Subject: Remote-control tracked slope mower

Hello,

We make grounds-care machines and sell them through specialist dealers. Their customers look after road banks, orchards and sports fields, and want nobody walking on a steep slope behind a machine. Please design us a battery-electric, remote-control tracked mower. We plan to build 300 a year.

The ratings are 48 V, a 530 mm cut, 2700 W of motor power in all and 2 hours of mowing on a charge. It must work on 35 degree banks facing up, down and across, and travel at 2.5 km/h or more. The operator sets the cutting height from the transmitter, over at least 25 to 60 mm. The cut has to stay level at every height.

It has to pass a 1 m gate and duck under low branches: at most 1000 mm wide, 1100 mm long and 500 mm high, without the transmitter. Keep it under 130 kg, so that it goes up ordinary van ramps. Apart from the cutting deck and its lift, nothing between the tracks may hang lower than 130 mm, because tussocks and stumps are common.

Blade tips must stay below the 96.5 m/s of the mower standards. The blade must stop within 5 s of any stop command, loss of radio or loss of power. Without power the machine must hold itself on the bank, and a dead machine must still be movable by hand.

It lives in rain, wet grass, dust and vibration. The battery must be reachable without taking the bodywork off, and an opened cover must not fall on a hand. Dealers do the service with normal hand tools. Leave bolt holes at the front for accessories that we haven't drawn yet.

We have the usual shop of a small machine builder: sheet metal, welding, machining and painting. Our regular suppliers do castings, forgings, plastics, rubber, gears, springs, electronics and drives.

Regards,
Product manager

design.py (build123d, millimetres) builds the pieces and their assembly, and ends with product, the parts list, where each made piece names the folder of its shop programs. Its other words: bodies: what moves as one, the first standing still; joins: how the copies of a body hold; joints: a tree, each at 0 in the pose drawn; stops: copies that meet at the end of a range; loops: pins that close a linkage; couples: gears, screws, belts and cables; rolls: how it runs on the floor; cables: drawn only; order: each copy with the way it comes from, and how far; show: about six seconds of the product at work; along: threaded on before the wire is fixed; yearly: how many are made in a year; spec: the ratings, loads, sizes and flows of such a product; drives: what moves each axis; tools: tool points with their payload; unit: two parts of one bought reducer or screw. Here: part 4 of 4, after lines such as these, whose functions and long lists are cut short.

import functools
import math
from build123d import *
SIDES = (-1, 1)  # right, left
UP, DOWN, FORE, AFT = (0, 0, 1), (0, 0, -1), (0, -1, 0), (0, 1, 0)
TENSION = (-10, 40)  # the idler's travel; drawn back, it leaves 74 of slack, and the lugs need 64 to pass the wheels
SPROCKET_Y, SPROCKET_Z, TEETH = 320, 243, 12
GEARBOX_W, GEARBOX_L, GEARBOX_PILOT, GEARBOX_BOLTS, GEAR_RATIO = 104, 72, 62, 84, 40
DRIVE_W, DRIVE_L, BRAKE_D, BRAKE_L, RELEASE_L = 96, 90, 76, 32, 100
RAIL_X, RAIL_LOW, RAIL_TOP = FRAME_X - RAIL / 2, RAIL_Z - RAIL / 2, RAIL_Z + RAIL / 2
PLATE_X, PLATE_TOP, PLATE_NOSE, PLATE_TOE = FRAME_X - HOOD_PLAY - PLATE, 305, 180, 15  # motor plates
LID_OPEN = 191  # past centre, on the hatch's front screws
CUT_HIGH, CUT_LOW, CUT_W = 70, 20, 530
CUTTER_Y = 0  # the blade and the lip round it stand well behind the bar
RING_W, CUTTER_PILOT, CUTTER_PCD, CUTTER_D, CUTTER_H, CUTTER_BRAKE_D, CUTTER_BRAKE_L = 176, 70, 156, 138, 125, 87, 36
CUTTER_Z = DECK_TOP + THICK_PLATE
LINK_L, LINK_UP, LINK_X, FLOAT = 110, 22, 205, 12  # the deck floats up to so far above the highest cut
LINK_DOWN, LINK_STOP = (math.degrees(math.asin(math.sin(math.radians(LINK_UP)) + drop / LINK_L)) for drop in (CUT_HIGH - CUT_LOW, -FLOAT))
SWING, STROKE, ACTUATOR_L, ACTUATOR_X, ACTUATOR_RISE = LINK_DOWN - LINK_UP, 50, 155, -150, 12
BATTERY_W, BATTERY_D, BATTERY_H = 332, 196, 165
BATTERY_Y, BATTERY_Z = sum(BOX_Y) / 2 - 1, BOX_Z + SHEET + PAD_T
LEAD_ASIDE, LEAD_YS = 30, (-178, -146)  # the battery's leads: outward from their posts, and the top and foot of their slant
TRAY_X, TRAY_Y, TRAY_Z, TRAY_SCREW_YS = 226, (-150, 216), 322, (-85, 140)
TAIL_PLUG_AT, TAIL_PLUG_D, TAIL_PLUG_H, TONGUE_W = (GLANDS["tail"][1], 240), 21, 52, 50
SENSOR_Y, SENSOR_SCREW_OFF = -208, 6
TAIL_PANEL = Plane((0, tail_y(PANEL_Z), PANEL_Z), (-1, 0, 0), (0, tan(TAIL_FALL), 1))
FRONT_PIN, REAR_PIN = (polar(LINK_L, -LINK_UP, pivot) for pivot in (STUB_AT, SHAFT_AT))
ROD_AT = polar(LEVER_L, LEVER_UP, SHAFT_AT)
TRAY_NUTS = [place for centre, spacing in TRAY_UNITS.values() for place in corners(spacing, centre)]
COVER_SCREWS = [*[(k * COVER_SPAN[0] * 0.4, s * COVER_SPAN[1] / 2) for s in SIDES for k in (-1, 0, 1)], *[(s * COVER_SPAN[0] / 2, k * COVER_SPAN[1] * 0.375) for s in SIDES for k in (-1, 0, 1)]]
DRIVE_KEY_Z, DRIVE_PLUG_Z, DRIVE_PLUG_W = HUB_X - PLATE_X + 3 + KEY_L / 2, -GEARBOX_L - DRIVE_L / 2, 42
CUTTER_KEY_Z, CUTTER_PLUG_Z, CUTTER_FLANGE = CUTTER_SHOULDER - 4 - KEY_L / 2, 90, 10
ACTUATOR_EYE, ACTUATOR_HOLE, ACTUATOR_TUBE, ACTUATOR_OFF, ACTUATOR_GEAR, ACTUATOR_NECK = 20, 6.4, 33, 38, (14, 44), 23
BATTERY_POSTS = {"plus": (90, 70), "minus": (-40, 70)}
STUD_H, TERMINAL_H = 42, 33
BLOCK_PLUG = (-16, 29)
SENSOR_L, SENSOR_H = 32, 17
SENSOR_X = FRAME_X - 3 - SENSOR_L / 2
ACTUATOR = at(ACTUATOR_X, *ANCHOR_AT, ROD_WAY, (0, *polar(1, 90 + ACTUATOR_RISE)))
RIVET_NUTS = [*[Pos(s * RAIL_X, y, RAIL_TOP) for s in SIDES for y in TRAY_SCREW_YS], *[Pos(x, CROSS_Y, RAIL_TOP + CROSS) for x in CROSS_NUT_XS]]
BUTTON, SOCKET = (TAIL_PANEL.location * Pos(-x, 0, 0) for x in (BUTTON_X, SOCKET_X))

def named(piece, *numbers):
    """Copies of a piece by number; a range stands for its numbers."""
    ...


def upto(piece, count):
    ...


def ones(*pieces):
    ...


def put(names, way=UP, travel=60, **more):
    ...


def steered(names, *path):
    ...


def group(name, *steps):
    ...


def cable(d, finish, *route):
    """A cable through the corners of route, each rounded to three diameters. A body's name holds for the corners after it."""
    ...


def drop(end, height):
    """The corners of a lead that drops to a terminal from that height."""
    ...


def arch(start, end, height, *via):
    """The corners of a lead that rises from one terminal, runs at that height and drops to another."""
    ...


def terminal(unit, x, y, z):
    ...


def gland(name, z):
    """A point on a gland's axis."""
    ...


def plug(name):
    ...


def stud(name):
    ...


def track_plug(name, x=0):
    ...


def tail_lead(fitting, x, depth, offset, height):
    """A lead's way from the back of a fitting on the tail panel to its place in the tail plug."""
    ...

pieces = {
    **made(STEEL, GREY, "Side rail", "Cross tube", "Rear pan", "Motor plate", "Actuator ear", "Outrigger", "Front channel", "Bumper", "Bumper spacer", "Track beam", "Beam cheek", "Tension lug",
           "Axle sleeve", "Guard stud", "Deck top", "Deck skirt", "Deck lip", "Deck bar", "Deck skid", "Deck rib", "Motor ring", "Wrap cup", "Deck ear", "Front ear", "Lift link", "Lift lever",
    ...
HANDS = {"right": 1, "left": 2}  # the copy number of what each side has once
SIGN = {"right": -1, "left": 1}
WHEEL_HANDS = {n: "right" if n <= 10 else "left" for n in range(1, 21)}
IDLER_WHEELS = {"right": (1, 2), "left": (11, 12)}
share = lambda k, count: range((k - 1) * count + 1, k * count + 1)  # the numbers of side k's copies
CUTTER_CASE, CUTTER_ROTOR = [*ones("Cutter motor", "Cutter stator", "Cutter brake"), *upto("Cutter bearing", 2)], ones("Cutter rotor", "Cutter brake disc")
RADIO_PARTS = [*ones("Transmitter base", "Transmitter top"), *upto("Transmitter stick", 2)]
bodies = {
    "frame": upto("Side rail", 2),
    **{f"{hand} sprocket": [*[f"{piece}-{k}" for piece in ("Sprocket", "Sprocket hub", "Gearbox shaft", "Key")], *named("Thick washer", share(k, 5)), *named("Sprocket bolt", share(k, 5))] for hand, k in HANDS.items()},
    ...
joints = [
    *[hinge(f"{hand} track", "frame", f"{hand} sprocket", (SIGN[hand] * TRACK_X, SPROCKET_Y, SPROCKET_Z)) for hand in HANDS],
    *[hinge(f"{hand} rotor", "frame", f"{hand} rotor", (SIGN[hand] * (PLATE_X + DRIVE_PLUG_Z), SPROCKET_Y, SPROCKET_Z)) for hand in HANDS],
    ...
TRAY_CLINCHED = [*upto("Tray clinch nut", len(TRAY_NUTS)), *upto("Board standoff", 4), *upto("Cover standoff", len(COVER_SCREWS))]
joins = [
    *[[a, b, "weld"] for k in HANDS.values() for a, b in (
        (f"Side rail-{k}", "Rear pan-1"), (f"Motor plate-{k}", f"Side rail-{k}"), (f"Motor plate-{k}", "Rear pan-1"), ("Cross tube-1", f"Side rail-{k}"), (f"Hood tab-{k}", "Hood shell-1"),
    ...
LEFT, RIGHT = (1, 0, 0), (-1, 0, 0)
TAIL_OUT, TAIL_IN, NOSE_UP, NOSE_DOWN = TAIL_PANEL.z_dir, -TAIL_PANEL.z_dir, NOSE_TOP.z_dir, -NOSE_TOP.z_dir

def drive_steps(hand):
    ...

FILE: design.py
def axle_steps(hand, axle):
    """The outer wheel finds its hole by its spigot; the bolt that follows at once carries the inner one."""
    out, inward, outer, inner = (SIGN[hand], 0, 0), (-SIGN[hand], 0, 0), 2 * axle - 1, 2 * axle
    bearing = lambda n: [f"Bearing outer ring-{n}", f"Bearing inner ring-{n}"]
    wheels = [group(f"wheel {n}", put([f"Wheel-{n}"]), put(bearing(2 * n - 1), back), put([f"Wheel spacer-{n}"], back), put([f"Bearing spacer-{n}"], front), put(bearing(2 * n), front))
              for n, front, back in ((outer, out, inward), (inner, inward, out))]
    return [*wheels, group(f"axle bolt {axle}", put([f"Axle bolt-{axle}"]), put([f"Axle washer-{outer}"], inward, 160)), put([f"@wheel {outer}"], out, 80), put([f"@axle bolt {axle}"], out, 170),
            put([f"@wheel {inner}"], inward, 80), put([f"Axle washer-{inner}"], inward), put([f"Axle nut-{axle}"], inward)]


def undercarriage_steps(hand):
    """The beam gets its tensioner and ten wheels, and is bolted under the outriggers; track and guard follow."""
    k, out, inward = HANDS[hand], (SIGN[hand], 0, 0), (-SIGN[hand], 0, 0)
    return [group(f"{hand} eye bolt", put([f"Eye bolt-{k}"]), put([f"Idler sleeve-{2 * k - 1}"], out), put([f"Idler sleeve-{2 * k}"], inward), put([f"Tension nut-{2 * k - 1}"], AFT)),
            group(f"{hand} undercarriage", put([f"Track beam-{k}"]), put([f"Tension lug-{k}"], DOWN), put([f"Beam cheek-{2 * k - 1}"], out), put(named("Axle sleeve", share(k, 4)), inward),
                  put([f"Beam cheek-{2 * k}"], inward), put(named("Guard stud", share(k, 3)), out), put([f"@{hand} eye bolt"], FORE, 200), steered([f"Tension nut-{2 * k}"], (0, 46, 0), (0, 0, -80)),
                  *[step for axle in share(k, 5) for step in axle_steps(hand, axle)], put(named("Beam sleeve", share(k, 4)), UP, 80)),
            put([f"@{hand} undercarriage"], DOWN, 400), put(named("Beam washer", share(k, 4)), UP, 260), put(named("Beam bolt", share(k, 4)), UP, 330), put(named("Beam nut", share(k, 4)), DOWN, 160),
            {"put": [f"Track-{k}"], "in_place": "wound"},  # the endless belt is hooked over the sprocket first, then passes the wheels with the idler drawn back
            put([f"{hand.title()} guard-1"], out), put(named("Guard washer", share(k, 3)), out), put(named("Guard nut", share(k, 3)), out)]


def doubler_steps(first, way):
    """Two hinge doublers are welded in, and get their nuts."""
    return [put(named("Hinge doubler", first, first + 1), way, 200), put(named("Hinge clinch nut", share(first, 2), share(first + 1, 2)), way, 200)]


SIDEWAYS = ((1, RIGHT, LEFT), (2, LEFT, RIGHT))  # copy, outward, inward
order = [
    {"put": ones("Rear pan")}, put(upto("Weld nut", 2), FORE), put(upto("Side rail", 2), FORE), put(upto("Motor plate", 2), UP, 150),
    put(ones("Cross tube")), put(upto("Actuator ear", 2), AFT), put(upto("Outrigger", 4), DOWN), put(upto("Rivet nut", len(RIVET_NUTS))),
    *drive_steps("right"), *drive_steps("left"),
    group("rear shaft", put(ones("Lift tube")), put(["Lift lever-2"], RIGHT, 120), put(["Lift lever-1"], RIGHT, 120),
          *[put([name], out) for k, out, _ in SIDEWAYS for name in (f"Lift link-{k + 2}", f"Pivot bush-{k}", f"Link bush-{k + 2}")]),
    put(["@rear shaft"], DOWN, 200), *[put([f"Pivot pin-{k}"], out, 160) for k, out, _ in SIDEWAYS], put(upto("Pivot clip", 2), UP, 120),
    *[group(f"front link {k}", put([f"Link boss-{k}"]), put([f"Lift link-{k}"], out), put([f"Pivot bush-{2 * k + 1}", f"Link bush-{k}"], out), put([f"Pivot bush-{2 * k + 2}"], inward)) for k, out, inward in SIDEWAYS],
    group("deck", put(ones("Deck top")), put(ones("Deck skirt", "Wrap cup"), DOWN, 80), put(ones("Deck lip"), DOWN, 80), put(ones("Deck bar"), FORE), put(upto("Deck skid", 2), DOWN),
          put([*ones("Motor ring"), *upto("Front ear", 4), *upto("Deck ear", 4)]), put(upto("Deck rib", 2)), put([*CUTTER_CASE, *CUTTER_ROTOR], UP, 140), put(upto("Cutter screw", 4), UP, 180),
          *[step for k, out, _ in SIDEWAYS for step in (put([f"@front link {k}"]), put([f"Link pin-{k}"], out), put([f"Link clip-{k}"]))]),
    put(["@deck"], DOWN, 250), *[put([f"Stub pin-{k}", f"Link pin-{k + 2}"], out, 220) for k, out, _ in SIDEWAYS], put([*upto("Stub clip", 2), *named("Link clip", 3, 4)], UP, 160),
    put(ones("Actuator housing", "Actuator motor", "Actuator rod"), UP, 120), put(upto("Actuator pin", 2), LEFT, 45), put(upto("Actuator clip", 2)),
    group("battery tray", put(ones("Battery tray")), *[put([f"Battery buffer-{n}", f"Buffer stud-{n}"], inward) for k, _, inward in SIDEWAYS for n in share(k, 2)],
          *[put(named(piece, share(k, 2)), out) for k, out, _ in SIDEWAYS for piece in ("Buffer washer", "Buffer nut")]),
    put(["@battery tray"], UP, 200), put(upto("Rail sleeve", 4), UP, 80),
    group("front channel", put(ones("Front channel")), put(["Channel weld nut-1"], AFT), steered(["Channel weld nut-2"], (0, 0, -10), (0, 40, 0))), put(["@front channel"], FORE),
    put(upto("Channel bolt", 4), UP, 100), put(upto("Channel nut", 4), DOWN), steered(upto("Tray bolt", 2), (0, 0, 24), (0, 60, 0), (0, 0, 150)), put(upto("Tray nut", 2), DOWN),
    put(ones("Battery pad"), UP, 200), put(ones("Battery"), UP, 200),
    group("strap", put(ones("Battery strap")), put(upto("Strap foam", 2), DOWN, 100)), put(["@strap"], UP, 120), put([*named("Tray screw", 5, 6, 7), "Strap screw-1"], UP, 100),
    group("electronics", put(ones("Electronics tray")), put(TRAY_CLINCHED, DOWN), put(["Cable gland-1", *upto("Power gland", 5), *upto("Lead gland", 3)], DOWN),
          put([*upto("Gland nut", 6), *upto("Lead gland nut", 3), "Tail socket-1"]), put(ones("Tail socket nut"), DOWN),
          put([*ones("Track controller", "Supply terminals"), *upto("Track terminals", 2)]), put(ones("Cutter controller", "Converter", "Distribution block", "Main fuse", "Contactor", "Receiver", "Control board"), UP, 80),
          put(upto("Board screw", 4)), put(upto("Unit screw", len(TRAY_NUTS)), UP, 80), put(ones("Cover gasket"), UP, 100)),
    put(["@electronics"], UP, 140), put(upto("Tray screw", 4), UP, 140), put(ones("Lid sensor")), put(upto("Sensor screw", 2)),
    put(ones("Splash cover"), UP, 100), put(upto("Cover washer", len(COVER_SCREWS)), UP, 100), put(upto("Cover screw", len(COVER_SCREWS)), UP, 100), put(ones("Fuse cap")),
    group("hood", put(ones("Hood shell")), put(ones("Tail panel"), AFT, 140), put(upto("Hood tab", 2), FORE), *doubler_steps(1, DOWN), put(upto("Hatch standoff", 4), DOWN, 200),
          put(ones("Power button", "Battery meter", "Charge socket"), TAIL_OUT), put(ones("Button nut", "Socket nut"), TAIL_IN)),
    put(["@hood"], UP, 220), put(upto("Hood screw", 2), UP, 180), put(ones("Tail plug"), UP, 120),
    group("bumper", put(ones("Bumper")), put(upto("Bumper spacer", 2), FORE)), put(["@bumper"], AFT), put(upto("Bumper screw", 2), AFT), put(ones("Hatch")), put(upto("Hatch screw", 4)),
    group("lid", put(ones("Nose top")), *doubler_steps(3, NOSE_DOWN), put(ones("Nose face"), FORE, 100), put(ones("Nose floor"), DOWN),
          steered(upto("Catch clinch nut", 2), (0, 0, 10), (0, 90, 0), (0, 0, -60)), put(ones("Lid catch"), DOWN), put(upto("Catch screw", 2), DOWN, 80)),
    put(["@lid"], UP, 250), put(upto("Fixed leaf", 2) + upto("Moving leaf", 2)), put(upto("Hinge screw", 4)), put(named("Hinge screw", share(2, 4)), NOSE_UP), put(ones("Star knob", "Knob stud"), FORE),
    *undercarriage_steps("right"), *undercarriage_steps("left"),
    steered(["Key-3"], (8, 0, 0), (0, 0, -120)), put(ones("Blade hub"), DOWN, 120), put(ones("Blade"), DOWN, 100), put([*upto("Blade screw", 2), "Thick washer-11"], DOWN, 100), put(ones("Blade bolt"), DOWN, 120),
    put(RADIO_PARTS),
]

# ---- Loom ----

RED, BLACK, ORANGE, SIGNAL = "#c0281e plastic", "black rubber", "#e06a1a plastic", "grey plastic"
POSTS = {name: (x, BATTERY_Y + y, BATTERY_Z + BATTERY_H + 10) for name, (x, y) in BATTERY_POSTS.items()}
LUG_Z, ARCH_Z, SIGNAL_Z, UNDER_Z = TRAY_Z + 37, TRAY_Z + 68, TRAY_Z + 50, 260  # the levels of battery cables, branch leads and signal leads under the cover, and of cables under the tray
FUSE_IN, FUSE_OUT = (terminal("fuse", 0, s * 25, LUG_Z - TRAY_Z) for s in SIDES)
CONTACTOR_OUT, CONTACTOR_IN = (terminal("contactor", s * 14, 0, 60) for s in SIDES)
BLOCK_PLUS, BLOCK_MINUS = ((*stud(name)[:2], LUG_Z) for name in ("plus", "minus"))
BLOCK_TAIL = terminal("block", BLOCK_PLUG[0], BLOCK_PLUG[1] + 8, LUG_Z - TRAY_Z)
DRIVE_PLUGS = {hand: (SIGN[hand] * (PLATE_X + DRIVE_PLUG_Z), SPROCKET_Y - DRIVE_PLUG_W / 2, SPROCKET_Z + DRIVE_W / 2 + 7) for hand in HANDS}
CUTTER_PLUG, BRAKE_PLUG = (CUTTER_D / 2 + 9, CUTTER_Y, CUTTER_Z + CUTTER_PLUG_Z), (-CUTTER_BRAKE_D / 2, CUTTER_Y, CUTTER_Z + CUTTER_H + CUTTER_BRAKE_L / 2)
ACTUATOR_LEAD = [tuple((ACTUATOR * Pos(-0.9 * ACTUATOR_OFF, 0, ACTUATOR_GEAR[0] - back)).position) for back in (36, 11)]
SENSOR_LEAD = (SENSOR_L / 2 - SENSOR_X, SENSOR_Y, RAIL_TOP + SENSOR_H / 2)


def battery_lead(name, end):
    """From its post over the battery's back, slanting down clear of both trays' edges, and up through its gland."""
    x, y, z = POSTS[name]
    aside, high, low = x + math.copysign(LEAD_ASIDE, x), 365, UNDER_Z - 4
    return (x, y, z), (x, y, high), (aside, LEAD_YS[0], high), (aside, LEAD_YS[1], low), gland(name, low), gland(name, LUG_Z), end


def drive_lead(hand, via):
    x, y, z = DRIVE_PLUGS[hand]
    return *arch(track_plug(hand), gland(f"{hand} drive", UNDER_Z), ARCH_Z), (*via, UNDER_Z), (x, y - 40, z), (x, y, z)


product = {
    "name": "Remote-control tracked slope mower",
    "yearly": 300,
    "pieces": pieces,
    "bodies": bodies,
    "joins": joins,
    "joints": joints,
    "stops": [{"joint": "lid", "at": 0, "between": ones("Lid catch", "Front channel")}, {"joint": "lid", "at": LID_OPEN, "between": ones("Nose top", "Hatch screw")},
              {"joint": "float", "at": 0, "between": ones("Actuator pin", "Lift lever")}, {"joint": "float", "at": LINK_UP - LINK_STOP, "between": ones("Deck rib", "Side rail")},
              *[{"joint": f"{hand} tension", "at": end, "between": [f"Wheel spacer-{IDLER_WHEELS[hand][0]}", f"Beam cheek-{2 * k - 1}"]} for hand, k in HANDS.items() for end in TENSION]],
    "loops": [*[{"between": [f"{hand} link", "deck"], "at": [SIGN[hand] * LINK_X, *FRONT_PIN], "axis": list(LEFT)} for hand in HANDS],
              {"between": ["rod", "slot pin"], "at": [ACTUATOR_X, *ROD_AT], "axis": list(LEFT)}],
    "couples": [*[{"follows": f"{hand} rotor", "drive": f"{hand} track", "ratio": GEAR_RATIO, "between": [f"Drive rotor-{k}", f"Gearbox shaft-{k}"], "unit": True} for hand, k in HANDS.items()],
                *[{"follows": f"wheel {n}", "drive": f"{hand} track", "between": [f"Wheel-{n}", f"Sprocket-{HANDS[hand]}"], "belt": f"Track-{HANDS[hand]}"} for n, hand in WHEEL_HANDS.items()]],
    "rolls": {"along": list(FORE), "wheels": [["wheel 5", "Wheel-5"], ["wheel 15", "Wheel-15"]], "driven_by": "wheel 5"},
    # Each track pulls 400 N at rated torque and runs 2.9 km/h. Nose uphill the machine stands on 47 degrees at the highest cut and 48 at the lowest; it takes steeper banks across or tail first.
    # The cutter is governed to 3200 rpm: its tips run 89 m/s, under the limit of 96.5.
    # The actuator has no brake but a self-locking screw, and stops at its own end switches
    "drives": [*[{"joint": f"{hand} track", "by": [f"Drive stator-{k}", f"Drive rotor-{k}"], "rated": 40, "peak": 100, "speed": 450, "brake": True} for hand, k in HANDS.items()],
               {"joint": "deck lift", "by": ones("Actuator housing", "Actuator rod"), "rated": 1000, "peak": 1000, "speed": 8, "brake": True},
               {"joint": "cutter", "by": ones("Cutter stator", "Cutter rotor"), "rated": 6, "peak": 9.5, "speed": 19200, "brake": True}],
    "tools": [{"on": "Blade-1", "at": [0, CUTTER_Y, CUT_HIGH], "payload_kg": 0}],
    # Rails
    #   48 V, 64 A at rated load and 133 A with every drive at its peak: battery (150 A) > main fuse 150 A > contactor > block, in 25 mm2.
    #     From the block 100 A to the cutter controller (80 A peak, 16 mm2) and 60 A to the track controller (50 A peak, 10 mm2).
    #   48 V, always live: main fuse > block > 10 A to the charging socket, 1 A to the meter, 5 A to the red button and on to the converter; all by the tail plug.
    #   12 V, 10 A: converter > control board > lift actuator (5 A), cutter brake (1.7 A), contactor coil (0.5 A), lid sensor, and the enable lines of both controllers.
    #   5 V and 3.3 V, 0.1 A: the board's regulators > receiver; microcontroller and accelerometer.
    # Drivers and inputs
    #   The red button is the stop. It takes the 12 V away: the contactor drops, both controllers lose their enable, and all three spring brakes close, as they do when a fuse or the battery trips.
    #   Each gear motor, its Hall sensors and its brake: a channel of the track controller (25 A peak), by one 10 mm cable of 3 x 2.5 mm2 and 7 fine cores on a plug of ten ways.
    #   Cutter motor and its Hall sensors: the cutter controller, by a 12 mm silicone cable of 3 x 6 mm2 and 5 fine cores, with a loop for the lift.
    #   Overspeed trip: the board counts one Hall line, which reaches it in the lead that carries the cutter's enable. At 3300 rpm, or after a second without pulses from an enabled cutter,
    #     it drops enable and contactor, and takes the current from the cutter brake, which the contactor doesn't feed.
    #   Cutter brake: a MOSFET on the board, 2 x 0.75 mm2. Its 4 N m take the blade's 1.3 kJ in 2 s and need no current for that.
    #   Lift actuator: two relays on the board, 2 x 1 mm2. Contactor coil: a MOSFET on the board. Receiver and lid sensor: inputs of the board.
    #   Tilt: the accelerometer on the board reads gravity and the machine's own acceleration together, as tipping does. Starts and stops are ramped on it.
    #     At 40 degrees nose up, or 50 any other way, the blade stops and the tracks only run downhill; it would rear at 47 and roll at 60.
    "cables": [
        cable(10, RED, *battery_lead("plus", FUSE_IN)),
        cable(10, BLACK, *battery_lead("minus", BLOCK_MINUS)),
        cable(10, RED, FUSE_OUT, (56, 80, LUG_Z), (CONTACTOR_IN[0], 125, CONTACTOR_IN[2]), CONTACTOR_IN),
        cable(10, RED, CONTACTOR_OUT, (58, 125, CONTACTOR_OUT[2]), (22, 100, LUG_Z + 4), BLOCK_PLUS),
        cable(8, RED, *arch(stud("cutter"), terminal("cutter", -18, 69, 23), ARCH_Z)),
        cable(8, BLACK, *arch(stud("cutter return"), terminal("cutter", 18, 69, 23), ARCH_Z)),
        cable(7, RED, *arch(stud("track"), track_plug("supply", 2), ARCH_Z)),
        cable(7, BLACK, *arch(stud("track return"), track_plug("supply", -12), ARCH_Z + 8)),
        cable(12, ORANGE, *arch(terminal("cutter", 18, -69, 23), gland("cutter", UNDER_Z - 20), ARCH_Z), "deck", (178, *CUTTER_PLUG[1:]), CUTTER_PLUG),
        cable(10, BLACK, *drive_lead("right", (-115, 215))),
        cable(10, BLACK, *drive_lead("left", (75, 205))),
        cable(10, BLACK, *arch((*TAIL_PLUG_AT, TRAY_Z - 22), gland("tail", LUG_Z), UNDER_Z), (BLOCK_TAIL[0], 120, LUG_Z), BLOCK_TAIL),
        cable(3, RED, *tail_lead(BUTTON, 4.75, 37, (4.5, 2), 396)),
        cable(3, RED, *tail_lead(BUTTON, -4.75, 37, (4.5, -2), 402)),
        cable(4, BLACK, *tail_lead(TAIL_PANEL.location, 0, 20, (0.8, 2), 396)),
        cable(6, BLACK, *tail_lead(SOCKET, 0, 26, (-4, 0), 396)),
        cable(4, RED, *arch((*FUSE_OUT[:2], TRAY_Z + STUD_H), terminal("block", 0, 12, 38), SIGNAL_Z + 5)),
        cable(4, BLACK, *arch(terminal("block", BLOCK_PLUG[0] - 8, BLOCK_PLUG[1], 44), terminal("converter", 6, 50, 14), SIGNAL_Z + 7, (-44, 50)), terminal("converter", 6, 36, 14)),
        cable(5, BLACK, *arch(plug("supply"), terminal("converter", -33, 24, 24), TRAY_Z + 42)),
        cable(4, SIGNAL, *arch(plug("tracks"), track_plug("supply", 12), SIGNAL_Z)),
        cable(4, SIGNAL, *arch(plug("cutter"), terminal("cutter", -18, -69, 23), SIGNAL_Z + 8, (-120, -30))),
        cable(4, SIGNAL, *arch(plug("contactor"), terminal("contactor", -42, 0, 20), SIGNAL_Z, (-56, 10), (-56, 105), (20, 128)), terminal("contactor", -27, 0, 20)),
        cable(3, SIGNAL, *arch(plug("receiver"), terminal("receiver", 4, -8, 15), SIGNAL_Z - 4, (-120, 12), (-64, 18), (-64, 92), (-44, 96))),
        cable(5, SIGNAL, *arch(plug("lid"), gland("lid", UNDER_Z + 23), TRAY_Z + 32), *drop((-205, *SENSOR_LEAD[1:]), UNDER_Z + 23), SENSOR_LEAD),
        cable(5, BLACK, *arch(plug("actuator"), gland("actuator", ACTUATOR_LEAD[0][2]), TRAY_Z + 32), "actuator", *ACTUATOR_LEAD),
        cable(5, BLACK, *arch(plug("brake"), gland("brake", UNDER_Z), TRAY_Z + 44), "deck", (-100, *BRAKE_PLUG[1:]), BRAKE_PLUG),
    ],
    "order": order,
    "show": [{"move": {"cutter": 720, "deck lift": STROKE, "float": 0}, "seconds": 1.5},
             {"move": {"cutter": 2160, "right track": 360, "left track": 360, "deck lift": STROKE, "float": 0}, "seconds": 2, "steady": True},
             {"move": {"cutter": 2880, "deck lift": 0, "float": 0}, "seconds": 1},
             {"move": {"cutter": 3600, "right track": 0, "left track": 0, "deck lift": 0, "float": 0}, "seconds": 1.5}],
    "spec": {"size": [880, 980, None], "grams": 110000, "volts": 48, "watts": 2700, "run_hours": 2,
             "loads": [*[{"joint": f"{hand} track", "newton_metres": 100} for hand in HANDS], {"joint": "deck lift", "newtons": 1000}]},
}
